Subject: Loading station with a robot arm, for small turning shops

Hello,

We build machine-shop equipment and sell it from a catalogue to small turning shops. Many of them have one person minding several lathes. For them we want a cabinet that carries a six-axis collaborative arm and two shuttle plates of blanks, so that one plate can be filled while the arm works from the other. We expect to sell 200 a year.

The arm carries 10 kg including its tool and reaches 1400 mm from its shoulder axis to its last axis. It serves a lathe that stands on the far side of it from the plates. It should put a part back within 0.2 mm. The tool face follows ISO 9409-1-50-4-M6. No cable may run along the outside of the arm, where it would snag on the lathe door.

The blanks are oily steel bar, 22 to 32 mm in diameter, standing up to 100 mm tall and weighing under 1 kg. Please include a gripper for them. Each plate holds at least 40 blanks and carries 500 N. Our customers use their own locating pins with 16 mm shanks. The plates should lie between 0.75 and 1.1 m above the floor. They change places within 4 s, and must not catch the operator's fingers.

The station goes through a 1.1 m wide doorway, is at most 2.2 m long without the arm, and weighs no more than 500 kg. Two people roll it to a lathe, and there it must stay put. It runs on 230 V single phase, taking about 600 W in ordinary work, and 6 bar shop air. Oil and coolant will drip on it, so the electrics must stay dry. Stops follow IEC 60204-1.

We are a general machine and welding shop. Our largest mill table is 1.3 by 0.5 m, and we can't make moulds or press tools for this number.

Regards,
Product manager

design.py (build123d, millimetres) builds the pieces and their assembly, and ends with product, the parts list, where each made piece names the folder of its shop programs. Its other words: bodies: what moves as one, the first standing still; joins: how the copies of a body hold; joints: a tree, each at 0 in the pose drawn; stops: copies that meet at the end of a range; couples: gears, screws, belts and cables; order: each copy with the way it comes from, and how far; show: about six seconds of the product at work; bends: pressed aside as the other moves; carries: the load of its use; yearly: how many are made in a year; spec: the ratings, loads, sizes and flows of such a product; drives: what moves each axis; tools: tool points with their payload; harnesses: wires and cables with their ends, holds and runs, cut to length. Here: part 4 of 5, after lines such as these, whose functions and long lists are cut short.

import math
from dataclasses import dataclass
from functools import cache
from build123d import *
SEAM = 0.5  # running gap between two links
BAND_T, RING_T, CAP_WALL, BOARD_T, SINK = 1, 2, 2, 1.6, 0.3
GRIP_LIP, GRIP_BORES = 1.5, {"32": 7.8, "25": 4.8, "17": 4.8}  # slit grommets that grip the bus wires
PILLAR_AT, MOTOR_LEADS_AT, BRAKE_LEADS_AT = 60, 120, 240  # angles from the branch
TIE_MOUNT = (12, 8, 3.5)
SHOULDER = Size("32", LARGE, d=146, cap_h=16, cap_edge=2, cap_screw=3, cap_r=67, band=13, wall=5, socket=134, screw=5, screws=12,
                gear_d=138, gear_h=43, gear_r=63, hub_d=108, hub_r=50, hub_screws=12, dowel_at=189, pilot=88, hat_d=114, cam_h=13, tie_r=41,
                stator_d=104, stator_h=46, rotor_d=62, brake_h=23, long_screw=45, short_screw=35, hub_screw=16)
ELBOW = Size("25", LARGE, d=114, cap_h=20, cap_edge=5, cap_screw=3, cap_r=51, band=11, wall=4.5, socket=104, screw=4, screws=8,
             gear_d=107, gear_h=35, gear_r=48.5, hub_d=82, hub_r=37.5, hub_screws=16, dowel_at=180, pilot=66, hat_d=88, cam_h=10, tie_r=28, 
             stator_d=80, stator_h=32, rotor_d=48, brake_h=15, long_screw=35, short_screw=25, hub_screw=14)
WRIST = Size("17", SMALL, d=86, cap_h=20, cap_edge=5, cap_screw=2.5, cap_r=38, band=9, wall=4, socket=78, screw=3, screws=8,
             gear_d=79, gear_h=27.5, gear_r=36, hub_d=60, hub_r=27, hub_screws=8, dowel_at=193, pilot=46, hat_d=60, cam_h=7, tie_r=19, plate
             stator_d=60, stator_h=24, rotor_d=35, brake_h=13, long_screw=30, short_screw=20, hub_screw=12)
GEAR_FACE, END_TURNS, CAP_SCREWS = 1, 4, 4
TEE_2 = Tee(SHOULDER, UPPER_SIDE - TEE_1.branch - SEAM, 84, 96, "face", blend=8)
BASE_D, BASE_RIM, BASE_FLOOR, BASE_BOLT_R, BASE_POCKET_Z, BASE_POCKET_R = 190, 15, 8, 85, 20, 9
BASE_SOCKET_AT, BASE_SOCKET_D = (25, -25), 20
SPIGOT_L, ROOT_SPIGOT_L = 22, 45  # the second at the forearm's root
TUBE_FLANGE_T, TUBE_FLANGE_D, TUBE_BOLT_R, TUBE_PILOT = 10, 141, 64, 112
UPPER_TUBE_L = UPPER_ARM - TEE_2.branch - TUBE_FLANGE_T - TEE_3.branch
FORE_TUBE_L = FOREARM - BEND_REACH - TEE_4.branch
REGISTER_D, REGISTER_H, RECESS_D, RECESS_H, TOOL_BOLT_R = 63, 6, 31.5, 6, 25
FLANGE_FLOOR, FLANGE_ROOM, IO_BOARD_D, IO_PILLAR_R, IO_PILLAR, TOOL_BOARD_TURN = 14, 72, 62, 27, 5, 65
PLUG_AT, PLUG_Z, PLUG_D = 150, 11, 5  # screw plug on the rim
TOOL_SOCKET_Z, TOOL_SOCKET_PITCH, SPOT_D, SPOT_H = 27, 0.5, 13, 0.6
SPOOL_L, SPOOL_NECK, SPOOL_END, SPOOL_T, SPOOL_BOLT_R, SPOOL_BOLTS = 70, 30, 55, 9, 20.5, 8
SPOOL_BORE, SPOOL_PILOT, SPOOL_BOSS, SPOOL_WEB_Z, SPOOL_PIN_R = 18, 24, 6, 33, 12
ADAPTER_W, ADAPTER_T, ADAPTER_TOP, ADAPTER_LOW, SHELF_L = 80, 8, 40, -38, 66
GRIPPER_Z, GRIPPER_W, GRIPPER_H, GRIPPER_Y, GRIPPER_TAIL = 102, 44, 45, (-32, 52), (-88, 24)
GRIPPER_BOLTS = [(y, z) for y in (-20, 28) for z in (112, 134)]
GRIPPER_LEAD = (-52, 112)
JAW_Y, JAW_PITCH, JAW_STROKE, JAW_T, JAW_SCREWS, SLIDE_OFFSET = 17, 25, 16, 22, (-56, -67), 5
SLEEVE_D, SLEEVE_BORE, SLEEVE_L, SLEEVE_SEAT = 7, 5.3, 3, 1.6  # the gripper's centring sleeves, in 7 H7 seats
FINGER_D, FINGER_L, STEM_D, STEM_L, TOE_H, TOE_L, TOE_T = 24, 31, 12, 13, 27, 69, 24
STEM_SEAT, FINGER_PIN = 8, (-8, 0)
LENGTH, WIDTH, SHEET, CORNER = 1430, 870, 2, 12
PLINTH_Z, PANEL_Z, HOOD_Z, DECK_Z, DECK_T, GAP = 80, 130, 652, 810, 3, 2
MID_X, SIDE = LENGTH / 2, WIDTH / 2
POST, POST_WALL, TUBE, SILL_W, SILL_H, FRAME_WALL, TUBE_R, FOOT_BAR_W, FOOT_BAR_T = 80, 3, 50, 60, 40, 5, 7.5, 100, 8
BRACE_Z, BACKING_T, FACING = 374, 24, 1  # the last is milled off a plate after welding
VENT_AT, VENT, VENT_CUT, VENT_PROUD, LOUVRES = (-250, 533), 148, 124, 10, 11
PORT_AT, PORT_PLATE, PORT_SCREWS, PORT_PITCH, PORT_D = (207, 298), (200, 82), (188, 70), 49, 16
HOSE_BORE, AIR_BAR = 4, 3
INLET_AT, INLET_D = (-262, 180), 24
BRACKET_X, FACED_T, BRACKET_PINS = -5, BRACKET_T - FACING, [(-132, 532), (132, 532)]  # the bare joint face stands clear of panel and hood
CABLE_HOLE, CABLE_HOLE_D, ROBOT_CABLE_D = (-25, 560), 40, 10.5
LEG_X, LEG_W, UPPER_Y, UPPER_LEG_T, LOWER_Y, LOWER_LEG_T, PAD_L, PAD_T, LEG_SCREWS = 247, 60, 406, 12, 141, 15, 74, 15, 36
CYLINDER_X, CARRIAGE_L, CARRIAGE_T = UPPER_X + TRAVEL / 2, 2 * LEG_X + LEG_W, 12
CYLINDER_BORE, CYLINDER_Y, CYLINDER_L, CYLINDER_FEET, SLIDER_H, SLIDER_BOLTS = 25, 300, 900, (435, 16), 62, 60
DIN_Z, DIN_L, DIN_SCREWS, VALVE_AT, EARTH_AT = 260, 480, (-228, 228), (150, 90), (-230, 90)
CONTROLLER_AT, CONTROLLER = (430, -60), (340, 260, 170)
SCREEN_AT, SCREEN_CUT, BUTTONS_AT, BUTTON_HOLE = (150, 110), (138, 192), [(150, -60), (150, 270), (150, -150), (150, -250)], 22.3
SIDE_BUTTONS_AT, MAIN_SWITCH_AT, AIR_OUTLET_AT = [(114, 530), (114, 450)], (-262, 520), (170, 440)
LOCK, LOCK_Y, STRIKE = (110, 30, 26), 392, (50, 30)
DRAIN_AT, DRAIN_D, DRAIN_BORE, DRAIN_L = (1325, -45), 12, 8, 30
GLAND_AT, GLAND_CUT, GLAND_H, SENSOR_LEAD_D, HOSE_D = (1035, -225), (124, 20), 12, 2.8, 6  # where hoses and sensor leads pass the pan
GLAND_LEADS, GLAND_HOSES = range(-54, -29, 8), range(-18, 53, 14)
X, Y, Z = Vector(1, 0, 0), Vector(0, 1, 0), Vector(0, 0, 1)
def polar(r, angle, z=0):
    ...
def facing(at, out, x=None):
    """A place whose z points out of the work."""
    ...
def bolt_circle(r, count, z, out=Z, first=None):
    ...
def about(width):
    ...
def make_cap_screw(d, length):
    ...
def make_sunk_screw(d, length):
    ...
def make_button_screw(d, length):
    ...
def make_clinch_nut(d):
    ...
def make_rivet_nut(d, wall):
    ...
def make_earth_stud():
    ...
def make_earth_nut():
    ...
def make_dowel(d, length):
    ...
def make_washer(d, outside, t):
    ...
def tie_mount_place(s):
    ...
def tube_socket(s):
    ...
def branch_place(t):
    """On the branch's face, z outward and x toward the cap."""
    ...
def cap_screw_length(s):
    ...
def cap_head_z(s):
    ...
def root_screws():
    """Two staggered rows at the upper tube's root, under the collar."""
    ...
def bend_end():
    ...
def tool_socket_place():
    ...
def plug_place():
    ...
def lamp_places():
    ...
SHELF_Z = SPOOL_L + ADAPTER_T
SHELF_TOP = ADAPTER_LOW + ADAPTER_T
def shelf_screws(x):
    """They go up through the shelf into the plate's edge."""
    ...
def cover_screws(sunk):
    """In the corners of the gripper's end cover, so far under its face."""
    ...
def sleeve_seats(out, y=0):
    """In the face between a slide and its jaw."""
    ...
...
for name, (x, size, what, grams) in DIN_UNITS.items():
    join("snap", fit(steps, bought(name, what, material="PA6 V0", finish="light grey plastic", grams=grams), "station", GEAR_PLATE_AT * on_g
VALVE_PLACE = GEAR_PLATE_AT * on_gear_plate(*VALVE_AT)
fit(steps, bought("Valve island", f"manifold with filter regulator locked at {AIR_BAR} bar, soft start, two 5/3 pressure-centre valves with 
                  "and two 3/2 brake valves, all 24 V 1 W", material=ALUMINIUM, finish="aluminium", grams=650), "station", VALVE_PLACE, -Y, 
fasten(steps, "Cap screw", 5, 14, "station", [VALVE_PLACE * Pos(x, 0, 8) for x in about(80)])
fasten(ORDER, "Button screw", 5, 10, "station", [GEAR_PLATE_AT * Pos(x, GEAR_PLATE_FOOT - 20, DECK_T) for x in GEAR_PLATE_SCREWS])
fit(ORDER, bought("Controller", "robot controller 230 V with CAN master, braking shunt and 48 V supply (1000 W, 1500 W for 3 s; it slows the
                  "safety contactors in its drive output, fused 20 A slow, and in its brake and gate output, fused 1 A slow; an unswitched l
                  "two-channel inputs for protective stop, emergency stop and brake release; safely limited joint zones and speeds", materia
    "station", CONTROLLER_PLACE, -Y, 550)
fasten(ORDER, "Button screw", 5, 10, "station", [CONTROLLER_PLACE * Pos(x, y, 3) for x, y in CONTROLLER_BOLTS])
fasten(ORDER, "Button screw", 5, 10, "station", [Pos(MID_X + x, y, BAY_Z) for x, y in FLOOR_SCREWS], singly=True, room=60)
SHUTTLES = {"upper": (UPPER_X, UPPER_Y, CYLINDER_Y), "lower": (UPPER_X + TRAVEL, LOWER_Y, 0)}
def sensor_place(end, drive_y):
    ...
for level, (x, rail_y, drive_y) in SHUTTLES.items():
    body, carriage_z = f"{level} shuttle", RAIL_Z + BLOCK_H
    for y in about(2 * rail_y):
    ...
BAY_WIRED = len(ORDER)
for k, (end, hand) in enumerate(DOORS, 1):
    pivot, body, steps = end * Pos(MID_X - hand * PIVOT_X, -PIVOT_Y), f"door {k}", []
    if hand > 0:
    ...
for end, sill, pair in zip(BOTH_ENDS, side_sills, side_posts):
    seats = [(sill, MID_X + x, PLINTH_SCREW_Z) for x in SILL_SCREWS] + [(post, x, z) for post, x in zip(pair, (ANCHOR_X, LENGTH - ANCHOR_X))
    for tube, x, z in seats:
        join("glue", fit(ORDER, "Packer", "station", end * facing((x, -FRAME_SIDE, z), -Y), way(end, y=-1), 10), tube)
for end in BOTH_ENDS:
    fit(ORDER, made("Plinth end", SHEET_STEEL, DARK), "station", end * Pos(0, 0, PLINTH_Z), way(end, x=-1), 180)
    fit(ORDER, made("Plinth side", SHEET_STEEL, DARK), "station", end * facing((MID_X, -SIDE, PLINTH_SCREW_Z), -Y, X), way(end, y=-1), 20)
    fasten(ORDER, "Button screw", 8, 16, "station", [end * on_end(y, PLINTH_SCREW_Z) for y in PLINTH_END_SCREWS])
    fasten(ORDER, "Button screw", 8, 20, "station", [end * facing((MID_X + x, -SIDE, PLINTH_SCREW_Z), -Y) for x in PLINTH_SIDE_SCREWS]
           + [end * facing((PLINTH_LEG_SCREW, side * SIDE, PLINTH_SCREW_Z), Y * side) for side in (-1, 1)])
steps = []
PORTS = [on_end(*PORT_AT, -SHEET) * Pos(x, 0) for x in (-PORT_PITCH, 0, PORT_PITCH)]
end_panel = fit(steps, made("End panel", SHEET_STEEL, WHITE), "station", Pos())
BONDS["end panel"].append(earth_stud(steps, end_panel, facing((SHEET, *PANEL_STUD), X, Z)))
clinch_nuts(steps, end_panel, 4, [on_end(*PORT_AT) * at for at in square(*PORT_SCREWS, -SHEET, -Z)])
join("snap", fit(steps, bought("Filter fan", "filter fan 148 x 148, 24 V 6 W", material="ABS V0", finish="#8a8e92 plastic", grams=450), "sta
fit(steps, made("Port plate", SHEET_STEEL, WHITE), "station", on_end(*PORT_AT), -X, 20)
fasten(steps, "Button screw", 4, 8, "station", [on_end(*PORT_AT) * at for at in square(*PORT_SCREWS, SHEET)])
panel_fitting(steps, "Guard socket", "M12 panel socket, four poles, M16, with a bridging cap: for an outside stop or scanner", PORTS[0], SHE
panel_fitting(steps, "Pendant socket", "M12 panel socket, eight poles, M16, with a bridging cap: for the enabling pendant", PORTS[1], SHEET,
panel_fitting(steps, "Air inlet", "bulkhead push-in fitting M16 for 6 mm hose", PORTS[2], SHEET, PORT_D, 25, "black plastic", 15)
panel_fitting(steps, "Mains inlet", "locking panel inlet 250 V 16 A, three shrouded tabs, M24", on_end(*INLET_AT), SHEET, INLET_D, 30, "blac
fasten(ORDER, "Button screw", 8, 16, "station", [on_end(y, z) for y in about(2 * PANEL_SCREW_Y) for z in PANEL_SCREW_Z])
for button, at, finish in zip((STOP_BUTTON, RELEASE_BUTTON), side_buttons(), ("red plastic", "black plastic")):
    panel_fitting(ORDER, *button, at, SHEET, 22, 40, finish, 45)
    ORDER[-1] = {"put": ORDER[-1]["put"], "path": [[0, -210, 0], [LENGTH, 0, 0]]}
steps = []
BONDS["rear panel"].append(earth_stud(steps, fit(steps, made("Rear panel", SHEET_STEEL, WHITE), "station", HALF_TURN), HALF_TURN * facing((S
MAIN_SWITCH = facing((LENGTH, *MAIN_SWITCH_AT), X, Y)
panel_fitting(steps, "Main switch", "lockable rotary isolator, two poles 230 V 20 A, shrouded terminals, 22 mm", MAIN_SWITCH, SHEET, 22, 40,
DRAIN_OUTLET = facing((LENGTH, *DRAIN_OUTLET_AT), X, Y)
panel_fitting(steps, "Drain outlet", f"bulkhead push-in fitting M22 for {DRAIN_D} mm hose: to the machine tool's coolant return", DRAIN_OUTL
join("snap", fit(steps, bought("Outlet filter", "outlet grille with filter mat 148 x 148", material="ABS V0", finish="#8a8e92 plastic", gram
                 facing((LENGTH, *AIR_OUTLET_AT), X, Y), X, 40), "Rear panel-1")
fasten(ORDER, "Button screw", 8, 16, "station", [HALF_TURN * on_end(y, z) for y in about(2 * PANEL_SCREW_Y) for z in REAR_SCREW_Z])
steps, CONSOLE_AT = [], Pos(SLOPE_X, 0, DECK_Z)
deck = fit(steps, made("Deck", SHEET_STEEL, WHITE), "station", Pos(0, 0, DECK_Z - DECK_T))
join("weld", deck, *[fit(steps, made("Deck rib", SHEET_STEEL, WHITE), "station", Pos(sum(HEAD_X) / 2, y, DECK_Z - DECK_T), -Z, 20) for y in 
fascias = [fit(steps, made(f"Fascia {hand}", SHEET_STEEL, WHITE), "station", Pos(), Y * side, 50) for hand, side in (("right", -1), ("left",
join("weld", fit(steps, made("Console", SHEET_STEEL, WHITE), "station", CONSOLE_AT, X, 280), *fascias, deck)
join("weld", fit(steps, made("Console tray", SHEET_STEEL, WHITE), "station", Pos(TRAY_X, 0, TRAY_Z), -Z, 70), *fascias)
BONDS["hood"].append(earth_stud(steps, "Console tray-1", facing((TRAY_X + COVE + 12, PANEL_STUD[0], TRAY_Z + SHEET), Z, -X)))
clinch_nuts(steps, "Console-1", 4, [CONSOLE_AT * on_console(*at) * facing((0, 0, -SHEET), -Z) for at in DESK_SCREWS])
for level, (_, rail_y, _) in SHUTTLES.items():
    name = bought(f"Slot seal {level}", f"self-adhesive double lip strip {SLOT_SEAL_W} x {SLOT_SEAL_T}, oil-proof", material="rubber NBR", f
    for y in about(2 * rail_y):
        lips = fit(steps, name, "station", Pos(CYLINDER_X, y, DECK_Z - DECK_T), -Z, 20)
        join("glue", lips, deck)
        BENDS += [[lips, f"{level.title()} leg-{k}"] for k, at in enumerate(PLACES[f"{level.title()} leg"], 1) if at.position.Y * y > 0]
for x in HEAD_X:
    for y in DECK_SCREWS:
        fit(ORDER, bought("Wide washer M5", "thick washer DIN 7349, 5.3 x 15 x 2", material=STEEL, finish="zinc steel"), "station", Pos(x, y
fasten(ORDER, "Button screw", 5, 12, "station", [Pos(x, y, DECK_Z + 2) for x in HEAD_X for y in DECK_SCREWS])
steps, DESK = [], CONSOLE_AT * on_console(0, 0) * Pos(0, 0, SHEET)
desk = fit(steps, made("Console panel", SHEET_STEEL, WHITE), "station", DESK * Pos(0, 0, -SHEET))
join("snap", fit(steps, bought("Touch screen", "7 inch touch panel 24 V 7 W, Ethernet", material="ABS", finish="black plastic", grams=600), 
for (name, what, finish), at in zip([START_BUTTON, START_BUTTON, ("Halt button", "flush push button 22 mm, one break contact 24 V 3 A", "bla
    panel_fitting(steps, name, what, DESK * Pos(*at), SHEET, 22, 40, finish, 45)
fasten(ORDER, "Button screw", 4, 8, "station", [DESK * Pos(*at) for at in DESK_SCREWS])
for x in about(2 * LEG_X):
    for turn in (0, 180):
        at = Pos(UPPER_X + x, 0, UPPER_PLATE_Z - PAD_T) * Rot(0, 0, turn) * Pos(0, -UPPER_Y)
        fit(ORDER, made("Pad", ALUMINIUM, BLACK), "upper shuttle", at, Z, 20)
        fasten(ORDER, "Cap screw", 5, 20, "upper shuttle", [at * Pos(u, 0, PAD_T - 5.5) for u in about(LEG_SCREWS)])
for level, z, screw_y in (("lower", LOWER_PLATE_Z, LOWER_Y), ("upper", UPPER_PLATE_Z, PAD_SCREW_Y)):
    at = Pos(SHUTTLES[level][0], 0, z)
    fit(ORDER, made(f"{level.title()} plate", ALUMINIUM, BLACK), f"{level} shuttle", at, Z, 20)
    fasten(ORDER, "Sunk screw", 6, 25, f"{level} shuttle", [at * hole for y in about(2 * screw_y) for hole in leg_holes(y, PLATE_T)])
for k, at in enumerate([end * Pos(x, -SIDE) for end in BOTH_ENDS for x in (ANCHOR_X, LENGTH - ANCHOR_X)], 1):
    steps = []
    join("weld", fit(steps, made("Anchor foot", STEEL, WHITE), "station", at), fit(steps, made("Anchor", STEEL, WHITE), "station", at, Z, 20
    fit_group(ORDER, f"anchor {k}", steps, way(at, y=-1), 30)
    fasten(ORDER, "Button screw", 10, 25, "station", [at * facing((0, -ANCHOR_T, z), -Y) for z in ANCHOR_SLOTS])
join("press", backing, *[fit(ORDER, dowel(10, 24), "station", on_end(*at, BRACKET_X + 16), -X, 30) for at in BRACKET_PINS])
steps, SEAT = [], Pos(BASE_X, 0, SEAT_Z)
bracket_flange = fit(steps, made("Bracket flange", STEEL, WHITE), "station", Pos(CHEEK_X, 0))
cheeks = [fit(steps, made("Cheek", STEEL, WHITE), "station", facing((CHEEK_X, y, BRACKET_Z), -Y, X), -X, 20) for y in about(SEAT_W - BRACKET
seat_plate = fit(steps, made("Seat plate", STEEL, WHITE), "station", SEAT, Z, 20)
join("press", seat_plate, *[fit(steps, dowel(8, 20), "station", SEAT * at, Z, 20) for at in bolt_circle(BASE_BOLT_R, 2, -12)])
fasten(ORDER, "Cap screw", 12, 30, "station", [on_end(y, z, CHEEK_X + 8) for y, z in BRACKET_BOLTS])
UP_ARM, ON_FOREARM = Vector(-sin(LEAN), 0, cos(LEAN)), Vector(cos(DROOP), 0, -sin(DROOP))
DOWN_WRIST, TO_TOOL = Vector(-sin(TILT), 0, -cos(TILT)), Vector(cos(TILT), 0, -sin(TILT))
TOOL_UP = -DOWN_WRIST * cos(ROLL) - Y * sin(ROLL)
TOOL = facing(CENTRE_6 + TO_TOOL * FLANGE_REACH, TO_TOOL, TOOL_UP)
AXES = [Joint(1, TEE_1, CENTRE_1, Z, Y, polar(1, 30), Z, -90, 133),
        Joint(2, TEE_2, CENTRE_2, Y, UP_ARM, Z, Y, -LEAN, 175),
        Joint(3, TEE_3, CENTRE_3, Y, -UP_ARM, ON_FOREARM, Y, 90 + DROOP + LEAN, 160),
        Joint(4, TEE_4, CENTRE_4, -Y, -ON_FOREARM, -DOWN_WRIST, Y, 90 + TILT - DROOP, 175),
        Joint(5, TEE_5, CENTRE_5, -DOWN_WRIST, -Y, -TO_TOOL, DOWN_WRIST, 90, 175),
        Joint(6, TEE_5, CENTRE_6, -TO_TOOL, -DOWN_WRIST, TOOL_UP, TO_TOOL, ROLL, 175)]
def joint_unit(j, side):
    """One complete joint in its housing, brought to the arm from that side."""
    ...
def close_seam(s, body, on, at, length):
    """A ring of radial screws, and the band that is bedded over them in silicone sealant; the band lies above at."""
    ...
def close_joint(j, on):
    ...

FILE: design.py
J1, J2, J3, J4, J5, J6 = AXES
steps = []
fit(steps, made("Base", ALUMINIUM, WHITE), "station", SEAT)
fit(steps, bought("Base socket", "M23 panel socket, six poles 28 A, M20 x 1.5, with leads", material="brass C360", finish="nickel", grams=60,
                  threads=threads([Pos(0, 0, BASE_FLOOR + 2)], BASE_SOCKET_D, BASE_FLOOR + 2, True, 1.5)), "station", SEAT * Pos(*BASE_SOCKET_AT), -Z, 25)
fit_group(ORDER, "base", steps, Z, 40)
fasten(ORDER, "Cap screw", 8, 35, "station", [SEAT * at for at in bolt_circle(BASE_BOLT_R, 4, BASE_POCKET_Z)])
for j, on in ((J1, "Base-1"), (J2, "Base joint housing-1")):
    joint_unit(j, j.to_cap)
    close_joint(j, on)

ARM_ROOT = J2.at * branch_place(TEE_2)
UPPER_TUBE_AT = ARM_ROOT * Pos(0, 0, TUBE_FLANGE_T)
tube_flange = fit(ORDER, made("Tube flange", ALUMINIUM, "aluminium"), "upper arm", ARM_ROOT, UP_ARM, 20)
fasten(ORDER, "Cap screw", 5, 20, "upper arm", [ARM_ROOT * at for at in bolt_circle(TUBE_BOLT_R, SHOULDER.screws, TUBE_FLANGE_T)])
upper_tube = fit(ORDER, made("Upper tube", ALUMINIUM, WHITE), "upper arm", UPPER_TUBE_AT, UP_ARM, 40)
fasten(ORDER, "Sunk screw", 4, 10, "upper arm", [UPPER_TUBE_AT * at * Pos(0, 0, -SINK) for at in root_screws()])
join("glue", fit(ORDER, made("Collar", ALUMINIUM, "#7d8083 anodised aluminium"), "upper arm", ARM_ROOT, UP_ARM, UPPER_TUBE_L + 20), tube_flange)  # soft sealant, cut for service
joint_unit(J3, UP_ARM)
close_seam(ELBOW, "upper arm", upper_tube, UPPER_TUBE_AT * Pos(0, 0, UPPER_TUBE_L - ELBOW.band), 10)

BEND_AT = J3.out * Pos(0, 0, -SEAM)
FORE_TUBE_AT = BEND_AT * bend_end()
elbow_bend = fit(ORDER, made("Elbow bend", CASTING, WHITE), "forearm", BEND_AT, -Y, 30)
close_joint(J3, elbow_bend)
forearm_tube = fit(ORDER, made("Forearm tube", ALUMINIUM, WHITE), "forearm", FORE_TUBE_AT, ON_FOREARM, ROOT_SPIGOT_L + 15)
join("glue", forearm_tube, elbow_bend)  # structural epoxy over the whole spigot: under 1 MPa of shear at the elbow's peak torque
join("glue", fit(ORDER, made("Forearm ring", "silicone", "#a8342c rubber"), "forearm", FORE_TUBE_AT, in_place="opened"), forearm_tube)  # stretched on and bedded like the bands
close_seam(WRIST, "forearm", forearm_tube, FORE_TUBE_AT * Pos(0, 0, RING_T), 8)
joint_unit(J4, ON_FOREARM)
close_seam(WRIST, "forearm", forearm_tube, FORE_TUBE_AT * Pos(0, 0, FORE_TUBE_L - WRIST.band), 8)
for before, j in ((J4, J5), (J5, J6)):
    joint_unit(j, -j.to_branch)
    close_joint(before, j.parts["housing"])

steps, TOOL_BOARD_AT = [], TOOL * facing((0, 0, -FLANGE_FLOOR - IO_PILLAR), -Z, polar(1, TOOL_BOARD_TURN))
tool_flange = fit(steps, made("Tool flange", ALUMINIUM, WHITE, threads=threads([tool_socket_place()], 8, 6.5, pitch=TOOL_SOCKET_PITCH)), "hand", TOOL)
join("glue", tool_flange, *[fit(steps, made("Lamp lens", "acrylic", "#20e030 plastic"), "hand", TOOL * at, way(TOOL * at, z=1), 15) for at in lamp_places()])
fit(steps, bought("Tool socket", "M8 panel socket, four poles 4 A, M8 x 0.5, with leads", material="brass C360", finish="nickel", grams=6, threads=threads([Pos()], 8, 8, True, TOOL_SOCKET_PITCH)),
    "hand", TOOL * tool_socket_place(), way(TOOL, y=-1), 20)
fasten(steps, "Set screw", PLUG_D, 6, "hand", [TOOL * plug_place() * Pos(0, 0, -0.5)])
pillars(steps, IO_PILLAR, "hand", [TOOL_BOARD_AT * at for at in bolt_circle(IO_PILLAR_R, 4, -IO_PILLAR)])
fit(steps, made("Tool board", "FR4", "green"), "hand", TOOL_BOARD_AT, -TO_TOOL, 40)
fasten(steps, "Button screw", 3, 5, "hand", [TOOL_BOARD_AT * at for at in bolt_circle(IO_PILLAR_R, 4, BOARD_T)])
fit_group(ORDER, "tool flange", steps, TO_TOOL, 30)
close_joint(J6, tool_flange)

for j in AXES:
    s, rim = j.size, j.at * Pos(0, 0, j.tee.front + j.tee.rear)
    j.parts["ring"] = fit(ORDER, made(f"Cap ring {s.name}", "silicone", "#a8342c rubber"), j.carrier, rim, j.to_cap, 30)
for j in AXES:
    s, seat = j.size, j.at * Pos(0, 0, j.tee.front + j.tee.rear + RING_T)
    fit(ORDER, made(f"Cap {s.name}", ALUMINIUM if s is SHOULDER else "ABS V0", "#d4d6d6 paint"), j.carrier, seat, j.to_cap, 30)
    fasten(ORDER, "Cap screw", s.cap_screw, cap_screw_length(s), j.carrier, [seat * at for at in bolt_circle(s.cap_r, CAP_SCREWS, cap_head_z(s))])

# Tool: this gripper serves oiled blanks up to 1.7 kg; the rest of the arm's payload is for other tools.
# The toes' teeth bite through the oil (0.3 of the force on the flanks) and hold 69 N: 4 times the blank's weight, and 1.5 times its pull in a brake stop.
GRIPPER = f"electric parallel gripper actuator, servo motor with rack and pinion, 24 V 1 A, {2 * JAW_STROKE} mm stroke, 100 N, self-locking, each slide rated for 12 N m"
steps = []
spool_foot = fit(steps, made("Spool foot", "aluminium 7075-T6", RED), "hand", TOOL)
join("press", spool_foot, fit(steps, dowel(6, 10), "hand", TOOL * Pos(TOOL_BOLT_R, 0, -5), -TO_TOOL, 15), fit(steps, dowel(3, 10), "hand", TOOL * Pos(-SPOOL_PIN_R, 0, SPOOL_T - 5), TO_TOOL, 15))
fit_group(ORDER, "spool foot", steps, TO_TOOL, 20)
fasten(ORDER, "Cap screw", 6, 16, "hand", [TOOL * at for at in bolt_circle(TOOL_BOLT_R, 4, SPOOL_T)])
fit(ORDER, made("Spool", ALUMINIUM, RED), "hand", TOOL, TO_TOOL, 20)
fasten(ORDER, "Cap screw", 10, 35, "hand", [TOOL * Pos(0, 0, SPOOL_WEB_Z)], room=50)
bought("Gripper body", GRIPPER, material=ALUMINIUM, finish="aluminium", grams=520, threads=threads([facing((ADAPTER_LOW, y, z), X) for y, z in GRIPPER_BOLTS], 5, 8.5) + threads(cover_screws(3), 3, 7))
bought("Gripper slide", GRIPPER, material=STEEL, finish="steel", grams=20, threads=threads([at * Pos(0, 0, -SLEEVE_L / 2) for at in sleeve_seats(-Z)], 4, 7 - SLEEVE_L / 2))
bought("Centring sleeve", f"centring sleeve {SLEEVE_D} x {SLEEVE_BORE} x {SLEEVE_L}, supplied with the gripper", material="stainless steel 303", finish="steel")
JAWS = {"near": 1, "far": -1}
gripper = [copy("Gripper body", "hand", TOOL)] + [copy("Gripper slide", f"{hand} jaw", TOOL * Pos(0, JAW_Y + side * (JAW_PITCH / 2 - SLIDE_OFFSET))) for hand, side in JAWS.items()]
steps = [{"put": gripper}]
fasten(steps, "Cap screw", 3, 6, "hand", [TOOL * at for at in cover_screws(3)])

for (hand, side), slide in zip(JAWS.items(), gripper[1:]):
    at, body = TOOL * Pos(0, JAW_Y + side * JAW_PITCH / 2), f"{hand} jaw"
    root = at * finger_place()
    for seat in sleeve_seats(Z, -side * SLIDE_OFFSET):
        fit(steps, "Centring sleeve", body, at * seat, -TO_TOOL, 10)
    jaw = fit(steps, made(f"Jaw {hand}", ALUMINIUM, "#6b5340 anodised aluminium"), body, at, -TO_TOOL, 20)
    fasten(steps, "Cap screw", 4, 20, body, [at * facing((x, -side * SLIDE_OFFSET, GRIPPER_Z - 15), -Z) for x in JAW_SCREWS])
    join("press", fit(steps, dowel(3, 10), body, root * Pos(*FINGER_PIN, -5), way(root, z=-1), 15), jaw)
    finger = fit(steps, made("Finger", "stainless steel 303", "#707070 steel"), body, root, way(root, z=-1), 20)
    join("glue", fit(steps, made("Toe" if side > 0 else "Toe far", "alloy steel 42CrMo4", "#74787a steel"), body, root * Pos(0, 0, -FINGER_L - STEM_L), way(root, z=-1), 20), finger)
    fasten(steps, "Cap screw", 6, 70, body, [root * facing((0, 0, 9 - FINGER_L - STEM_L - TOE_H), -Z)])
    fasten(steps, "Set screw", 5, 8, body, [root * finger_screw(3 + 8)])
    JOINTS.append({"name": body, "type": "slide", "on": "hand", "moves": body, "at": spot(at, sum(JAW_SCREWS) / 2, 0, GRIPPER_Z + 5), "axis": way(TOOL, y=side), "range": [0, JAW_STROKE]})
    STOPS.append({"joint": body, "at": JAW_STROKE, "between": [slide, gripper[0]]})
    DRIVES.append({"joint": body, "by": [gripper[0], slide], "rated": 100, "peak": 140, "speed": 40, "brake": True})
angle = []
fit(angle, made("Adapter shelf", ALUMINIUM, RED), "hand", TOOL)
fit(angle, made("Adapter plate", ALUMINIUM, RED), "hand", TOOL, TOOL_UP, 20)
fasten(angle, "Sunk screw", 3, 16, "hand", [TOOL * at for at in shelf_screws(ADAPTER_LOW)])
fit_group(steps, "adapter", angle, TOOL_UP, 20)
fasten(steps, "Sunk screw", 5, 16, "hand", [TOOL * facing((SHELF_TOP, y, z), X) for y, z in GRIPPER_BOLTS])
fit_group(ORDER, "gripper", steps, TO_TOOL, 20)
fasten(ORDER, "Sunk screw", 5, 16, "hand", [TOOL * at for at in bolt_circle(SPOOL_BOLT_R, SPOOL_BOLTS, SHELF_Z, first=0)])


# ---------------------------------------------------------------- wiring
# 230 V, 6 A: inlet, main switch, breaker C10, controller and 24 V supply. The inlet's earth ends on a PE terminal of its own beside the breaker; from its neighbours,
#   one wire to a clamp, it goes to controller, supply and gear plate, from there to the frame, and on to both end panels, the doors and the hood, one lug to a stud.
# +48V, 20 A (31 A for 3 s; limited and fused in the controller): robot cable, then Bus 0 to 6 to the motor bridges and the tool board, on four wires a pole as far as
#   the elbow, whose board fuses the wrists' two at 10 A. At rated torque and full speed a shoulder draws 17 A, the elbow 13 A and a wrist 2.9 A.
# SAFE_48V, 0.8 A (fused 1 A), in the same harnesses: brakes (each fused 0.25 A), and each board's 12 V for its gate drivers.
# AUX_48V, 0.2 A (fused 1 A), likewise: each board's 5 and 3.3 V for processor, CAN and encoders. No stop cuts it, so the arm always knows where it is.
# CAN: twisted with these two as a quad, with 120 ohms in the controller and on the tool board.
# 24 V, 1 A from the tool board: gripper. 24 V, 1.6 A (fused 2 A) from the supply: PLC, safety relay, screen, fan, valves, end sensors, and the door locks,
#   which let go only when the main switch is off.
# The guard socket calls a protective stop (IEC 60204-1 category 2): the drives ramp down and hold the arm, and its standstill is watched.
# Either emergency stop or an open door calls the same ramp, and 0.5 s later (category 1) the safety relay cuts +48V and SAFE_48V: the gates go dead,
#   and the brakes close on a standing arm. Every stop cuts the valves at once, so that the cylinders' brakes close with both chambers still filled.
#   The valves are live only while both start buttons are held.
# While the brake release key is held, in a stop too, the controller feeds SAFE_48V but not +48V: the joint chosen on the screen opens its brake
#   and can be moved by hand, damped by its shorted windings.
# Air: inlet, regulator at 3 bar, two valves and three hoses for each cylinder.
FREE_LENGTHS = {
    "J1 motor": [95], "J1 brake": [75], "J1 encoders": [38], "J2 motor": [95], "J2 brake": [75], "J2 encoders": [38], "J3 motor": [90], "J3 brake": [70],
    "J3 encoders": [38], "J4 motor": [85], "J4 brake": [65], "J4 encoders": [38], "J5 motor": [85], "J5 brake": [65], "J5 encoders": [38], "J6 motor": [85],
    "J6 brake": [65], "J6 encoders": [38], "Bus 0": [210, 47, 95, 28, 95], "Bus 1": [210, 47, 70, 28, 85], "Bus 2": [490, 135, 135, 490, 165, 150],
    "Bus 3": [160, 380, 44, 110, 155, 380, 28, 110, 170], "Bus 4": [130, 38, 60, 24, 75], "Bus 5": [130, 38, 60, 24, 82], "Bus 6": [130, 38, 90, 24, 55],
    "Tool socket": [23], "Gripper": [160], "Mains": [170, 375, 330, 135, 115, 135, 130, 115, 145, 235, 340, 340, 135, 110, 460], "Robot": [260, 460],
    "24 V": [150], "PLC supply": [110], "Relay supply": [140, 120], "Fan": [350, 425, 225], "Valve enable": [135], "Robot stop": [355, 275],
    "Robot data": [255, 265], "Valves": [115], "Near doors": [280, 290, 195], "Far doors": [395, 330, 270, 120], "Guard": [375, 375, 395, 405],
    "Second stop": [400, 375, 395, 285], "Brake release": [365, 195], "Pendant": [305], "Screen supply": [325, 325, 230], "Screen data": [220, 260, 230],
    "Start 1": [210, 190, 230], "Start 2": [375, 245, 230], "Halt": [290, 190, 230], "Emergency stop": [245, 215, 230], "Drain": [200],
    "Air": [285, 340, 310, 250, 150], "Sensor, upper at robot": [140, 310, 180, 295, 190, 250], "Sensor, upper at console": [135, 165, 295, 160, 250],
    "Sensor, lower at robot": [140, 310, 175, 175, 250], "Sensor, lower at console": [135, 150, 150, 250],
    "Hose, upper at robot": [430, 130, 150, 300, 340, 225], "Hose, upper at console": [455, 125, 150, 150, 150], "Hose, upper brake": [425, 125, 150, 150, 140],
    "Hose, lower at robot": [440, 300, 340, 215], "Hose, lower at console": [465, 125, 150], "Hose, lower brake": [430, 125, 130], "Earth, door 1": [195],
    "Earth, door 2": [195], "Earth, door 3": [195], "Earth, door 4": [195], "Earth, end panel": [170], "Earth, rear panel": [170], "Earth, hood": [175],
    "Earth, gear plate": [220],
}
HEAVY_BUS, LIGHT_BUS = (("+48V",) * pins + ("GND",) * pins for pins in (4, 2))  # Micro-Fit 2x4 and Nano-Fit 2x2: 14.6 and 8.9 across their corners
CAN = ("CANH", "CANL")
CONTROL_BUS = (*CAN, "AUX_48V", "SAFE_48V")  # JST GH 4: 7.5 across its corners
ENCODER = ("+5V", "GND", "SCK", "MISO", "MOSI", "CS_MOTOR", "CS_OUTPUT")
TOOL_NETS, M8_COLOURS = ("+24V", "OPEN", "GND", "CLOSE"), ("brown", "white", "blue", "black")
CORE_COLOURS = ("red", "black", "yellow", "green", "blue", "white", "grey")
BUS_WIRES = [("AWG18", 5)] * 3 + [("AWG20", amps) for amps in (4.8, 3.3, 1.9, 0.4)]  # amps in each wire
MOTOR_WIRES = {SHOULDER: ("AWG16 PTFE", 14), ELBOW: ("AWG16 PTFE", 11), WRIST: ("AWG22 silicone", 2.9)}  # amps at the drives' rated torque


def harness(name, after, ends, runs, holds=None, **conductors):
    """Each stretch of the runs takes its free length from the cutting list, in turn."""
    lengths, laid = iter(FREE_LENGTHS[name]), []
    for run in runs:
        words = run if isinstance(run, dict) else {"via": run}
        laid.append(words | {"via": [v for stop in words["via"][:-1] for v in ([stop, next(lengths)] if isinstance(stop, str) else [list(stop)])] + words["via"][-1:]})
    HARNESSES.append({"name": name, "after": after, "ends": ends, "holds": holds or {}, "runs": laid, **conductors})


def header(board, reference, **more):
    return {"board": board, "ref": reference, **more}


def outlet(on, by, at, **more):
    return {"on": on, "by": by, "at": spot(at), "out": way(at, z=1), "row": way(at, x=1), **more}


def tied(mount, at, bundle):
    return {"tie": mount, "at": spot(at, z=TIE_MOUNT[2] + bundle / 2), "along": way(at, x=1)}


def pin_to_pin(nets, sizes, amps, colours=CORE_COLOURS):
    return [[net, f"a.{k}", f"b.{k}", f"{size} {colour}", load] for k, (net, size, load, colour) in enumerate(zip(nets, sizes, amps, colours), 1)]


def in_joint(j, angle, *points):
    """Points (radius, height over the drive board) in a plane through the joint's axis."""
    return [spot(j.at, *polar(r, angle, j.size.drive_z + BOARD_T + z)) for r, z in points]


for j in AXES:
    s, part, gap = j.size, j.parts, j.size.core.board_flat + 3.5
    size, amps = MOTOR_WIRES[s]
    harness(f"{j.name} motor", part["drive"], {"a": outlet(part["stator"], "lead", j.at * Pos(polar(s.lead_r, MOTOR_LEADS_AT, s.stator_z + s.stator_h)), pitch=1), "b": header(part["drive"], "J3", fitted_in_place=True)},
            [["a", *in_joint(j, MOTOR_LEADS_AT, (max(gap, s.lead_r), -14), (gap + 1, 14), (gap - 5, 23)), "b"]], wires=pin_to_pin("UVW", [size] * 3, [amps] * 3))
    coil = j.at * facing(polar(s.core.brake_d / 2, BRAKE_LEADS_AT + 14, s.brake_z + 4), polar(1, BRAKE_LEADS_AT + 14), polar(1, BRAKE_LEADS_AT + 104))
    harness(f"{j.name} brake", part["drive"], {"a": outlet(part["brake"], "lead", coil, pitch=1.5), "b": header(part["drive"], "J4")},
            [["a", *in_joint(j, BRAKE_LEADS_AT + 14, (gap + 1, -14), (gap + 1, 9), (gap - 3, 15)), "b"]], wires=pin_to_pin(("BRAKE_48V", "BRAKE"), ["AWG26 PTFE"] * 2, [0.13] * 2))
    harness(f"{j.name} encoders", part["drive"], {"a": header(part["reader"], "J1"), "b": header(part["drive"], "J5")},
            [["a", *in_joint(j, BRAKE_LEADS_AT - 7, (gap + 0.5, -3), (gap, 8), (gap - 5, 13)), "b"]], wires=pin_to_pin(ENCODER, ["AWG28 PTFE"] * 7, [0.13] * 2 + [0.01] * 5))


def on_axis(j, z, **hold):
    return {**hold, "at": spot(j.at, z=z), "along": list(j.to_cap)}


def to_branch(j, angle):
    """From a plug of the drive board, over its flat and past the boards, toward the branch."""
    flat = j.size.core.board_flat
    return in_joint(j, angle, (flat - 3, 22), (flat + 5, 8), (flat + 6, -14))


def taped(on, at, bore, z, turn):
    return {"by": "tape", "on": on, "at": spot(at, *polar(bore / 2 - 4.5, turn, z)), "along": way(at, z=1), "after": on}


def bus_plugs(j, power, control, **more):
    return [header(j.parts["drive"], reference, keyed="like bus plugs on one board are in parallel", **more) for reference in (power, control)]


def bus(k, a, b, j=None, start=None, tube=None, end=None, loop=()):
    """Drive and control lines from one board to the next, crimped and tested on the bench: their plugs pass output tube and board one after the other.
    Through joint j they go as one bundle, gripped by grommet and tie, which takes the twist over the length of the output tube; along an arm's tube they lie apart."""
    (size, amps), nets = BUS_WIRES[k], HEAVY_BUS if k < 3 else LIGHT_BUS
    runs, holds = [], {}
    if j:
        holds = {"grommet": on_axis(j, j.size.drive_z + BOARD_T / 2, by=j.parts["grommet"], after=j.parts["grommet"]),
                 "tie": tied(j.parts["tie"], j.out * tie_mount_place(j.size), GRIP_BORES[j.size.name] + 0.5)}
        runs = [["grommet", spot(j.at, z=j.size.tube_z + 4), "tie"]]
    for lane, turn, cover in (("", 0, {}), ("can ", -22, {"cover": "twisted"})):
        legs = [[f"{lane}a", "grommet"], ["tie"]] if j else [[f"{lane}a", *to_branch(start, turn)]]
        if tube:
            spigot, reach, pipe, at, s, length = tube
            holds |= {f"{lane}near": taped(spigot, at, tube_socket(s) - 4 * s.screw, reach - 12, 2 * turn), f"{lane}far": taped(pipe, at, s.tube_bore, length - 50, 2 * turn)}
            legs[-1:] = [[*legs[-1], f"{lane}near"], [f"{lane}far"]]
            runs.append({"via": [f"{lane}near", f"{lane}far"], "cover": "braid", **cover})
        legs[-1] += [*(to_branch(end, turn)[:3 if tube else 2][::-1] if end else loop), f"{lane}b"]
        runs += [{"via": leg, **cover} for leg in legs]
    wires = pin_to_pin(["WRIST_48V>+48V" if j is J3 and net == "+48V" else net for net in nets], [f"{size} silicone"] * len(nets), [amps] * len(nets),
                       ["black" if net == "GND" else "red" for net in nets])
    wires += [[net, f"can a.{n}", f"can b.{n}", f"AWG26 PTFE {colour}", load]
              for n, (net, colour, load) in enumerate(zip(CONTROL_BUS, ("yellow", "green", "white", "orange"), (0.05, 0.05, 0.2, 0.8)), 1)]
    harness(f"Bus {k}", j.parts["drive"] if j else tube[0], dict(zip(("a", "can a", "b", "can b"), [*a, *b])), runs, holds, wires=wires)


BASE_SOCKET = SEAT * Pos(*BASE_SOCKET_AT)
bus(0, bus_plugs(J1, "J2", "J7"), [outlet("Base socket-1", "lead", BASE_SOCKET * Pos(0, y, BASE_FLOOR + 12), pitch=2) for y in (-1, 6)], J1,
    loop=[spot(BASE_SOCKET, 25, 20, 50), spot(BASE_SOCKET, 3, 3, 40)])
bus(1, bus_plugs(J2, "J2", "J7"), bus_plugs(J1, "J1", "J6", after="@J2"), J2, end=J1)
bus(2, bus_plugs(J2, "J1", "J6"), bus_plugs(J3, "J1", "J6", after="@J3"), start=J2, tube=(tube_flange, SPIGOT_L, upper_tube, UPPER_TUBE_AT, ELBOW, UPPER_TUBE_L), end=J3)
bus(3, bus_plugs(J3, "J8", "J7"), bus_plugs(J4, "J1", "J6", after="@J4"), J3, tube=(elbow_bend, ROOT_SPIGOT_L, forearm_tube, FORE_TUBE_AT, WRIST, FORE_TUBE_L), end=J4)
for j, beyond in ((J4, J5), (J5, J6)):
    bus(j.number, bus_plugs(j, "J2", "J7"), bus_plugs(beyond, "J1", "J6", after=f"@{beyond.name}"), j, end=beyond)
bus(6, bus_plugs(J6, "J2", "J7"), [header("Tool board-1", reference) for reference in ("J1", "J3")], J6, loop=[spot(TOOL_BOARD_AT, 24, 14, 10)])
TOOL_SOCKET = TOOL * tool_socket_place()
harness("Tool socket", "Tool board-1", {"a": outlet("Tool socket-1", "lead", TOOL_SOCKET * facing((0, 0, -8), -Z, X), pitch=1.2), "b": header("Tool board-1", "J2", fitted_in_place=True)},
        [["a", spot(TOOL_BOARD_AT, -19, 11, 14), "b"]], wires=pin_to_pin(TOOL_NETS, ["AWG26 PTFE"] * 4, (1, 0.02, 1, 0.02), M8_COLOURS))
harness("Gripper", "@gripper", {"a": outlet("Tool socket-1", "M8 4", TOOL_SOCKET * Pos(0, 0, 5.5), exit=list(TO_TOOL)), "b": outlet("Gripper body-1", "lead", TOOL * facing((ADAPTER_LOW, *GRIPPER_LEAD), X))},
        [["a", spot(TOOL, -3, -60, SHELF_Z), "b"]],
        cables=[{"kind": "4x0.14 cable", "d": 3.5, "from": "a", "to": "b", "cores": [[net, str(k), str(k), colour, 1 if k % 2 else 0.02] for k, (net, colour) in enumerate(zip(TOOL_NETS, M8_COLOURS), 1)]}])

# Cabinet
BAY_STEPS = []


def tie_pad(on, at, out, along, bundle):
    """A self-adhesive mount on that copy, and its tie."""
    place = facing(at, out, along)
    pad = fit(BAY_STEPS, bought("Tie pad", "self-adhesive cable tie mount 19 x 19", material="PA6", finish="white plastic"), "station", place, out, 10)
    join("glue", pad, on)
    return tied(pad, place, bundle)


def terminal(unit, side, x, out, by="ferrule"):
    """On a rail unit's top (side 1) or bottom (-1), so far out from the gear plate."""
    place, size = DIN_UNITS[unit][:2]
    return outlet(f"{unit}-1", by, GEAR_PLATE_AT * on_gear_plate(place, DIN_Z) * facing((x, side * size[1] / 2, out), Y * side, X), **({"pitch": 5} if by == "ferrule" else {}))


def controller_socket(by, side, y):
    return outlet("Controller-1", by, CONTROLLER_PLACE * facing((side * CONTROLLER[0] / 2, y, CONTROLLER[2] / 2), X * side, Y))


def on_floor(x, y, along=X):
    return "Floor-1", (x, y, BAY_Z), Z, along


def under(on, x, y, z=HOOD_Z, along=X):
    return on, (x, y, z), -Z, along


def under_pan(x, y):
    at = PAN_AT * on_pan(x, y)
    return drip_pan, spot(at), Vector(way(at, z=1)), way(at, x=1)


def through_gland(x):
    at = PAN_AT * on_pan(*GLAND_AT)
    return {"by": "Pan gland-1", "at": spot(at, x, 0, 1 - GLAND_H / 2), "along": way(at, z=1)}


def line(name, kind, d, a, b, via=(), nets=(), amps=0.1, after="@hood"):
    """One cable or hose from a to b, by points and tie pads."""
    holds = {f"tie {k}": stop if isinstance(stop, dict) else tie_pad(*stop, d) for k, stop in enumerate(via, 1) if not isinstance(stop, list)}
    cores = {"cores": [[net, str(k), str(k), colour, amps] for k, (net, colour) in enumerate(zip(nets, CORE_COLOURS), 1)]} if nets else {}
    harness(name, after, {"a": a, "b": b}, [["a", *(stop if isinstance(stop, list) else f"tie {k}" for k, stop in enumerate(via, 1)), "b"]], holds, cables=[{"kind": kind, "d": d, "from": "a", "to": "b", **cores}])
    return HARNESSES[-1]["cables"][0]


# Two live wires on one terminal share a twin ferrule; each earth wire has a clamp of its own.
harness("Mains", "@end panel",
        {"inlet": outlet("Mains inlet-1", "spade 4.8", facing((30, *INLET_AT), X, Y), pitch=7), "earth": MAIN_EARTH,
         "pe below": terminal("Earth terminals", -1, 0, 15) | {"pitch": 6}, "pe above": terminal("Earth terminals", 1, 0, 15),
         "switch": outlet("Main switch-1", "ferrule", MAIN_SWITCH * facing((0, 0, -40), -Z, X), pitch=5),
         "feed": terminal("Breaker", -1, 0, 35) | {"pitch": 18}, "load": terminal("Breaker", 1, 0, 35) | {"pitch": 18}, "supply": terminal("Power supply", 1, 0, 35), "controller": controller_socket("C13", 1, -100)},
        [{"via": via, "cover": "grey sleeve"} for via in (
            ["inlet", "floor 1", "floor 2", [705, -150, 200], "fork"], ["controller", "fork"], ["fork", "low"], ["low", "earth"], ["fork", [765, -45, 300], "feed"], ["low", "high"],
            ["high", [745, -25, 490], "load"], ["high", [780, -25, 520], "supply"], ["floor 2", "floor 3", "floor 4"],
            ["fork", [742, -25, 300], "pe below"], ["high", [725, -12, 478], "pe above"])]
        + [{"via": ["floor 4", [1300, MAIN_SWITCH_AT[0], 330], "switch"], "cover": "conduit 10"}],
        {**{f"floor {k}": tie_pad(*on_floor(x, INLET_AT[0]), 10) for k, x in enumerate((200, 560, 890, 1220), 1)}, "fork": {"at": [715, -70, 245], "along": [0, 0.8, 0.6]},
         "low": tie_pad("Gear plate-1", (705, 0, 330), -Y, Z, 9), "high": tie_pad("Gear plate-1", (705, 0, 440), -Y, Z, 7)},
        wires=[[net, a, b, f"1.5 mm2 {colour}", amps] for net, a, b, colour, amps in (
            ("L", "inlet.1", "switch.1", "brown", 6), ("N", "inlet.2", "switch.3", "blue", 6), ("PE", "inlet.3", "pe below.3", "green-yellow", 0),
            ("L0", "switch.2", "feed.1", "brown", 6), ("N0", "switch.4", "feed.2", "blue", 6), ("PE", "pe below.1", "earth.1", "green-yellow", 0),
            ("L1", "load.1", "controller.1", "brown", 5), ("N1", "load.2", "controller.2", "blue", 5), ("PE", "pe below.2", "controller.3", "green-yellow", 0),
            ("L1", "load.1", "supply.1", "brown", 1), ("N1", "load.2", "supply.2", "blue", 1), ("PE", "pe above.1", "supply.3", "green-yellow", 0))])

join("press", fit(BAY_STEPS, bought("Grommet", f"rubber cable bush for a {CABLE_HOLE_D} mm hole", material="rubber NBR", finish="black rubber"), "station", facing((BRACKET_X + BACKING_T, *CABLE_HOLE), X), X, 50), backing)
join("press", fit(BAY_STEPS, bought("Pan gland", "rubber cable entry plate IP65 for ten lines", material="rubber NBR", finish="black rubber"), "station", PAN_AT * on_pan(*GLAND_AT), Z, 30), drip_pan)
BRACE_TIE = facing((SHEET + SILL_W, CABLE_HOLE[0], BRACE_Z + SILL_H / 2), X, -Z)
brace_tie = tied(fit(BAY_STEPS, "Tie mount", "station", BRACE_TIE, X, 10), BRACE_TIE, ROBOT_CABLE_D)
fasten(BAY_STEPS, "Button screw", 3, 6, "station", [BRACE_TIE * Pos(0, 9, 1)])
robot_cable = line("Robot", "6x0.5 screened hybrid cable", ROBOT_CABLE_D, controller_socket("M23 6", -1, 35), outlet("Base socket-1", "M23 6", BASE_SOCKET * facing((0, 0, -16), -Z)),
                   [[100, CABLE_HOLE[0], 260], brace_tie, [5, *CABLE_HOLE], [-140, CABLE_HOLE[0], 528]], ("+48V", "GND", *CONTROL_BUS), 0.8, "@base")  # its CAN cores are a twisted pair in a screen of their own
for core in robot_cable["cores"][:2]:
    core[3:] = f"{core[3]} 4 mm2", 20

PAIR, QUAD, SUPPLY, REAR_X = ("2x0.5 cable", 4.8), ("4x0.5 cable", 5.6), ("24V", "0V"), END_RAIL_X[1]
line("24 V", "2x0.75 cable", 5.4, terminal("Power supply", -1, 0, 20), terminal("Terminal block", -1, 0, 20), [[878, -20, 285]], SUPPLY, 1.6)
line("PLC supply", *PAIR, terminal("Terminal block", 1, 22, 26), terminal("PLC", 1, -52, 50), [[952, -38, 480]], SUPPLY, 0.5)
line("Relay supply", *PAIR, terminal("Terminal block", 1, 8, 12), terminal("Safety relay", 1, -25, 15), [("Gear plate-1", (1025, 0, 500), -Y, X)], SUPPLY)
line("Fan", *PAIR, terminal("Terminal block", 1, -22, 26), outlet("Filter fan-1", "lead", on_end(*VENT_AT) * facing((-55, 40, -55), -Z)),
     [under_pan(680, -180), under_pan(270, -180), [140, -196, 572]], SUPPLY, 0.25)
line("Valve enable", *QUAD, terminal("Safety relay", -1, -25, 20), terminal("PLC", -1, 50, 20), [[1095, -20, 300]], ("24V", "24V_SAFE", "RESET", "STOPPED"))
line("Robot stop", "7x0.25 cable", 5.5, terminal("Safety relay", -1, -25, 80), controller_socket("pluggable 3.81 7", 1, -55), [[1040, -110, 270], on_floor(860, -115)],
     ("PROTECT_A", "PROTECT_B", "EMERGENCY_A", "EMERGENCY_B", "CONTACTOR_A", "CONTACTOR_B", "0V"))
line("Robot data", "Cat6", 5.5, terminal("PLC", -1, -40, 40, "RJ45"), controller_socket("RJ45", 1, -15), [on_floor(860, -80)])
line("Valves", "7x0.25 cable", 5.5, terminal("PLC", -1, 10, 45), outlet("Valve island-1", "lead", VALVE_PLACE * facing((-15, 30, 45), Y, X)), (), ("UPPER_IN", "UPPER_OUT", "LOWER_IN", "LOWER_OUT", "UPPER_FREE", "LOWER_FREE", "0V"))
STOP_LOOPS, DOOR_NETS = ("S11", "S12", "S21", "S22"), (*SUPPLY, "TEST", "SHUT")
line("Near doors", *QUAD, terminal("Safety relay", -1, 25, 80), outlet("Door lock-1", "lead", facing((MID_X + LOCK[0] / 2, 5 - LOCK_Y, BAY_Z + 10), X)),
     [on_floor(1165, -220, Y), on_floor(950, -350)], DOOR_NETS, 0.2)
line("Far doors", *QUAD, terminal("Safety relay", -1, 25, 20), outlet("Door lock-2", "lead", HALF_TURN * facing((MID_X + LOCK[0] / 2, 5 - LOCK_Y, BAY_Z + 10), X)),
     [[1215, -45, 200], [1255, 0, 150], on_floor(1180, 110), on_floor(900, 250), on_floor(650, 310)], DOOR_NETS, 0.2)
line("Guard", *QUAD, terminal("Safety relay", 1, 0, 15), outlet("Guard socket-1", "lead", PORTS[0] * facing((0, 0, -16), -Z)),
     [[1130, 0, 552], *(under_pan(x, 163) for x in (960, 600, 220))], STOP_LOOPS)
SECOND_STOP, RELEASE = (at * facing((0, 0, -40), -Z, X) for at in side_buttons())
line("Second stop", *QUAD, terminal("Safety relay", 1, 25, 15), outlet("Emergency stop-1", "ferrule", SECOND_STOP, pitch=5),
     [[1160, 0, 552], *(under_pan(x, 185) for x in (985, 625, 245))], STOP_LOOPS)
line("Brake release", *QUAD, controller_socket("M12 4", -1, 72), outlet("Brake release-1", "ferrule", RELEASE, pitch=5),
     [(brace, (SHEET + SILL_W, 220, BRACE_Z + SILL_H / 2), X, Y)], ("TEST_1", "RELEASE_1", "TEST_2", "RELEASE_2"))
line("Pendant", "7x0.25 cable", 5.5, controller_socket("M12 8", -1, 100), outlet("Pendant socket-1", "lead", PORTS[1] * facing((0, 0, -16), -Z)), (), (*STOP_LOOPS, "TEST", "ENABLE_1", "ENABLE_2"))


def console_line(name, kind, d, a, unit, by, y, depth, hold, nets=(), amps=0.1):
    """Its last stretch is a loop that lets the panel be lifted out and stood on edge."""
    line(name, kind, d, a, outlet(unit, by, DESK * facing((SCREEN_AT[0], y, -depth), -Z, Y), **({"pitch": 5} if by == "ferrule" else {})), [hold, [1350, y, 570], under(end_rails[1], REAR_X, y), [1500, y - 25, 635], [1545, y - 5, 650], [1495, y + 15, 655]], nets, amps)


console_line("Screen supply", *PAIR, terminal("Terminal block", 1, -7, 26), "Touch screen-1", "ferrule", SCREEN_AT[1] - 45, 32, under_pan(1140, 45), SUPPLY, 0.3)
console_line("Screen data", "Cat6", 5.5, terminal("PLC", 1, 20, 24, "RJ45"), "Touch screen-1", "RJ45", SCREEN_AT[1] - 80, 32, under_pan(1200, 10))
for k, hold in enumerate((under_pan(1270, -85), under_pan(1240, 200))):
    console_line(f"Start {k + 1}", *QUAD, terminal("Safety relay", 1, 25 * k, 48), f"Start button-{k + 1}", "ferrule", BUTTONS_AT[k][1], 40, hold, ("TEST_1", "PRESSED", "TEST_2", "FREE"))
console_line("Halt", *PAIR, terminal("PLC", 1, 46, 50), "Halt button-1", "ferrule", BUTTONS_AT[2][1], 40, under_pan(1270, -140), ("24V", "HALT"))
console_line("Emergency stop", *QUAD, terminal("Safety relay", 1, 0, 80), "Emergency stop-2", "ferrule", BUTTONS_AT[3][1], 40, under_pan(1260, -200), STOP_LOOPS)

HOSE = (f"PU hose {HOSE_D}x{HOSE_BORE}", HOSE_D)
line("Drain", f"PU hose {DRAIN_D}x{DRAIN_BORE}", DRAIN_D, outlet("Drain stub-1", "fitting", PAN_AT * on_pan(*DRAIN_AT) * Pos(0, 0, DRAIN_L)),
     outlet("Drain outlet-1", "fitting", DRAIN_OUTLET * facing((0, 0, -25), -Z)), [[1345, DRAIN_AT[1], 425]])
line("Air", *HOSE, outlet("Air inlet-1", "fitting", PORTS[2] * facing((0, 0, -25), -Z)), outlet("Valve island-1", "fitting", VALVE_PLACE * facing((-32, -18, 20), -X)),
     [on_floor(230, 158), on_floor(560, 158), [635, 80, 145], [640, -10, 145], on_floor(720, -45), on_floor(960, -45)])
for k, (level, (_, _, drive_y)) in enumerate(SHUTTLES.items()):
    barrel, beam, beam_y = f"Cylinder barrel-{k + 1}", bed_beams[1 - k], LOWER_Y * (1 - 2 * k)
    for n, (end, place) in enumerate(((-1, "robot"), (1, "console"))):
        lane = 2 * k + n
        pads = [under(barrel, x, drive_y - 16) for x in ((500, 800), (915,))[n]] + [under(on, 860 + 25 * (2 * n + k), y, along=Y) for on, y in ((bed_beams[1], LOWER_Y), (bed_beams[0], -LOWER_Y))[k:]]
        line(f"Sensor, {level} at {place}", "2x0.14 cable", SENSOR_LEAD_D, outlet(f"End sensor-{lane + 1}", "lead", sensor_place(end, drive_y) * facing((-14 * end, 0, 2.5), X * -end)),
             terminal("PLC", 1, 14 * (2 * n + k) - 36, 50), [*pads, through_gland(GLAND_LEADS[2 * n + k])], ("24V", f"{level}_at_{place}".upper()), 0.01)
    ports = [facing((CYLINDER_X + x, drive_y - 40, HOOD_Z + 20), -Y) for x in about(CYLINDER_L - 90)] + [Pos(CYLINDER_X, drive_y, HOOD_Z) * brake_port()]
    for n, (place, port, valve) in enumerate(zip(("at robot", "at console", "brake"), ports, ((-21, 15), (-9, -15), (-9, 15)))):
        crossed = ((bed_beams[0], -LOWER_Y), ("Cylinder barrel-2", 0), (bed_beams[1], LOWER_Y))
        pads = [under(on, 1000 + 45 * n - 22 * k, y, along=Y) for on, y in crossed if y <= beam_y]
        if place == "at robot":
            pads[-1:] = [under(beam, x, beam_y) for x in (780, 450)]
        line(f"Hose, {level} {place}", *HOSE, outlet("Valve island-1", "fitting", VALVE_PLACE * Pos(30 * k, 0, 62) * Pos(*valve)), outlet(barrel, "fitting", port),
             [[1060 + 8 * (2 * n + k), -190, 380], through_gland(GLAND_HOSES[2 * n + 1 - k]), *pads])
for name, (a, b) in BONDS.items():
    bight = (Vector(a["at"]) + Vector(b["at"])) / 2 + (Vector(a["out"]) + Vector(b["out"])) * 35 + (Vector(a["row"]) + Vector(b["row"])) * 15
    harness(f"Earth, {name}", f"@{name}", {"a": a, "b": b}, [["a", spot(Pos(bight)), "b"]], wires=[["PE", "a.1", "b.1", "2.5 mm2 flex green-yellow"]])
FLOWS = [{"of": "air", "bar": 6 if h["name"] == "Air" else AIR_BAR, "in": h["ends"]["a"]["at"], "out": h["ends"]["b"]["at"], "bore": HOSE_BORE}
         for h in HARNESSES if h.get("cables", [{}])[0].get("kind") == HOSE[0]]
ORDER[BAY_WIRED:BAY_WIRED] = BAY_STEPS

if __name__ == "__main__":
    assembly = Compound(children=[
        *[at * make_foot_bar() for at in PLACES["Foot bar"]],  # Foot bar
        *[at * make_side_sill() for at in PLACES["Side sill"]],  # Side sill
        *[at * make_post(-1) for at in PLACES["Post right"]],  # Post right
        *[at * make_post(1) for at in PLACES["Post left"]],  # Post left
        *[at * make_end_sill() for at in PLACES["End sill"]],  # End sill
        PLACES["Brace"][0] * make_brace(),  # Brace-1
        PLACES["Backing plate"][0] * make_backing_plate(),  # Backing plate-1
        *[at * make_end_rail() for at in PLACES["End rail"]],  # End rail
        *[at * make_side_rail() for at in PLACES["Side rail"]],  # Side rail
        *[at * make_bed_beam() for at in PLACES["Bed beam"]],  # Bed beam
        *[at * make_bearer() for at in PLACES["Bearer"]],  # Bearer
        *[at * make_rail_seat() for at in PLACES["Rail seat"]],  # Rail seat
        PLACES["Drip pan"][0] * make_drip_pan(),  # Drip pan-1
        *[at * make_drip_edge() for at in PLACES["Drip edge"]],  # Drip edge
        *[at * make_head_rail() for at in PLACES["Head rail"]],  # Head rail
        *[at * make_earth_stud() for at in PLACES["Earth stud"]],  # Earth stud
        *[at * make_earth_nut() for at in PLACES["Earth nut"]],  # Earth nut
        *[at * make_rivet_nut(8, 3) for at in PLACES["Rivet nut M8 grip 3"]],  # Rivet nut M8 grip 3
        *[at * make_rivet_nut(10, 3) for at in PLACES["Rivet nut M10 grip 3"]],  # Rivet nut M10 grip 3
        *[at * make_rivet_nut(8, 5) for at in PLACES["Rivet nut M8 grip 5"]],  # Rivet nut M8 grip 5
        *[at * make_caster_plate() for at in PLACES["Caster plate"]],  # Caster plate
        *[at * make_caster_fork() for at in PLACES["Caster fork"]],  # Caster fork
        *[at * make_caster_wheel() for at in PLACES["Caster wheel"]],  # Caster wheel
        *[at * make_cap_screw(5, 16) for at in PLACES["Cap screw M5x16"]],  # Cap screw M5x16
        PLACES["Floor"][0] * make_floor(),  # Floor-1
        *[at * make_clinch_nut(5) for at in PLACES["Clinch nut M5"]],  # Clinch nut M5
        PLACES["Gear plate"][0] * make_gear_plate(),  # Gear plate-1
        PLACES["DIN rail"][0] * make_din_rail(),  # DIN rail-1
        *[at * make_button_screw(5, 8) for at in PLACES["Button screw M5x8"]],  # Button screw M5x8
        PLACES["Breaker"][0] * make_din_unit(*DIN_UNITS["Breaker"][1]),  # Breaker-1
        PLACES["Power supply"][0] * make_din_unit(*DIN_UNITS["Power supply"][1]),  # Power supply-1
        PLACES["Terminal block"][0] * make_din_unit(*DIN_UNITS["Terminal block"][1]),  # Terminal block-1
        PLACES["PLC"][0] * make_din_unit(*DIN_UNITS["PLC"][1]),  # PLC-1
        PLACES["Safety relay"][0] * make_din_unit(*DIN_UNITS["Safety relay"][1]),  # Safety relay-1
        PLACES["Valve island"][0] * make_valve_island(),  # Valve island-1
        *[at * make_cap_screw(5, 14) for at in PLACES["Cap screw M5x14"]],  # Cap screw M5x14
        *[at * make_button_screw(5, 10) for at in PLACES["Button screw M5x10"]],  # Button screw M5x10
        PLACES["Controller"][0] * make_controller(),  # Controller-1
        *[at * make_guide_rail() for at in PLACES["Guide rail"]],  # Guide rail
        *[at * make_guide_block() for at in PLACES["Guide block"]],  # Guide block
        *[at * make_cylinder_barrel() for at in PLACES["Cylinder barrel"]],  # Cylinder barrel
        *[at * make_cylinder_slider() for at in PLACES["Cylinder slider"]],  # Cylinder slider
        *[at * make_cap_screw(5, 12) for at in PLACES["Cap screw M5x12"]],  # Cap screw M5x12
        *[at * make_end_sensor() for at in PLACES["End sensor"]],  # End sensor
        *[at * make_drive_block() for at in PLACES["Drive block"]],  # Drive block
        *[at * make_sunk_screw(6, 30) for at in PLACES["Sunk screw M6x30"]],  # Sunk screw M6x30
        *[at * make_upper_carriage() for at in PLACES["Upper carriage"]],  # Upper carriage
        *[at * make_dowel(8, 28) for at in PLACES["Dowel 8x28"]],  # Dowel 8x28
        *[at * make_upper_leg() for at in PLACES["Upper leg"]],  # Upper leg
        *[at * make_cap_screw(6, 25) for at in PLACES["Cap screw M6x25"]],  # Cap screw M6x25
        *[at * make_washer(5, 10, 1) for at in PLACES["Washer M5"]],  # Washer M5
        *[at * make_cap_screw(5, 18) for at in PLACES["Cap screw M5x18"]],  # Cap screw M5x18
        *[at * make_stop_block() for at in PLACES["Stop block"]],  # Stop block
        *[at * make_damper() for at in PLACES["Damper"]],  # Damper
        *[at * make_lock_nut(14, 19, 4) for at in PLACES["Lock nut M14"]],  # Lock nut M14
        *[at * make_cap_screw(5, 25) for at in PLACES["Cap screw M5x25"]],  # Cap screw M5x25
        PLACES["Lower carriage"][0] * make_lower_carriage(),  # Lower carriage-1
        *[at * make_lower_leg() for at in PLACES["Lower leg"]],  # Lower leg
        *[at * make_door_catch() for at in PLACES["Door catch"]],  # Door catch
        *[at * make_cap_screw(4, 20) for at in PLACES["Cap screw M4x20"]],  # Cap screw M4x20
        *[at * make_door_lock() for at in PLACES["Door lock"]],  # Door lock
        *[at * make_cap_screw(5, 35) for at in PLACES["Cap screw M5x35"]],  # Cap screw M5x35
        *[at * make_door() for at in PLACES["Door"]],  # Door
        *[at * make_door_strike() for at in PLACES["Door strike"]],  # Door strike
        *[at * make_pivot_bush() for at in PLACES["Pivot bush"]],  # Pivot bush
        *[at * make_button_screw(5, 12) for at in PLACES["Button screw M5x12"]],  # Button screw M5x12
        *[at * make_plinth_end() for at in PLACES["Plinth end"]],  # Plinth end
        *[at * make_plinth_side() for at in PLACES["Plinth side"]],  # Plinth side
        *[at * make_button_screw(8, 16) for at in PLACES["Button screw M8x16"]],  # Button screw M8x16
        *[at * make_button_screw(8, 20) for at in PLACES["Button screw M8x20"]],  # Button screw M8x20
        PLACES["End panel"][0] * make_end_panel(),  # End panel-1
        *[at * make_clinch_nut(4) for at in PLACES["Clinch nut M4"]],  # Clinch nut M4
        PLACES["Filter fan"][0] * make_vent(55, 7),  # Filter fan-1
        PLACES["Port plate"][0] * make_port_plate(),  # Port plate-1
        *[at * make_button_screw(4, 8) for at in PLACES["Button screw M4x8"]],  # Button screw M4x8
        PLACES["Guard socket"][0] * make_panel_fitting(21, 3, PORT_D, 16),  # Guard socket-1
        *[at * make_lock_nut(16, 19, 4) for at in PLACES["Lock nut M16"]],  # Lock nut M16
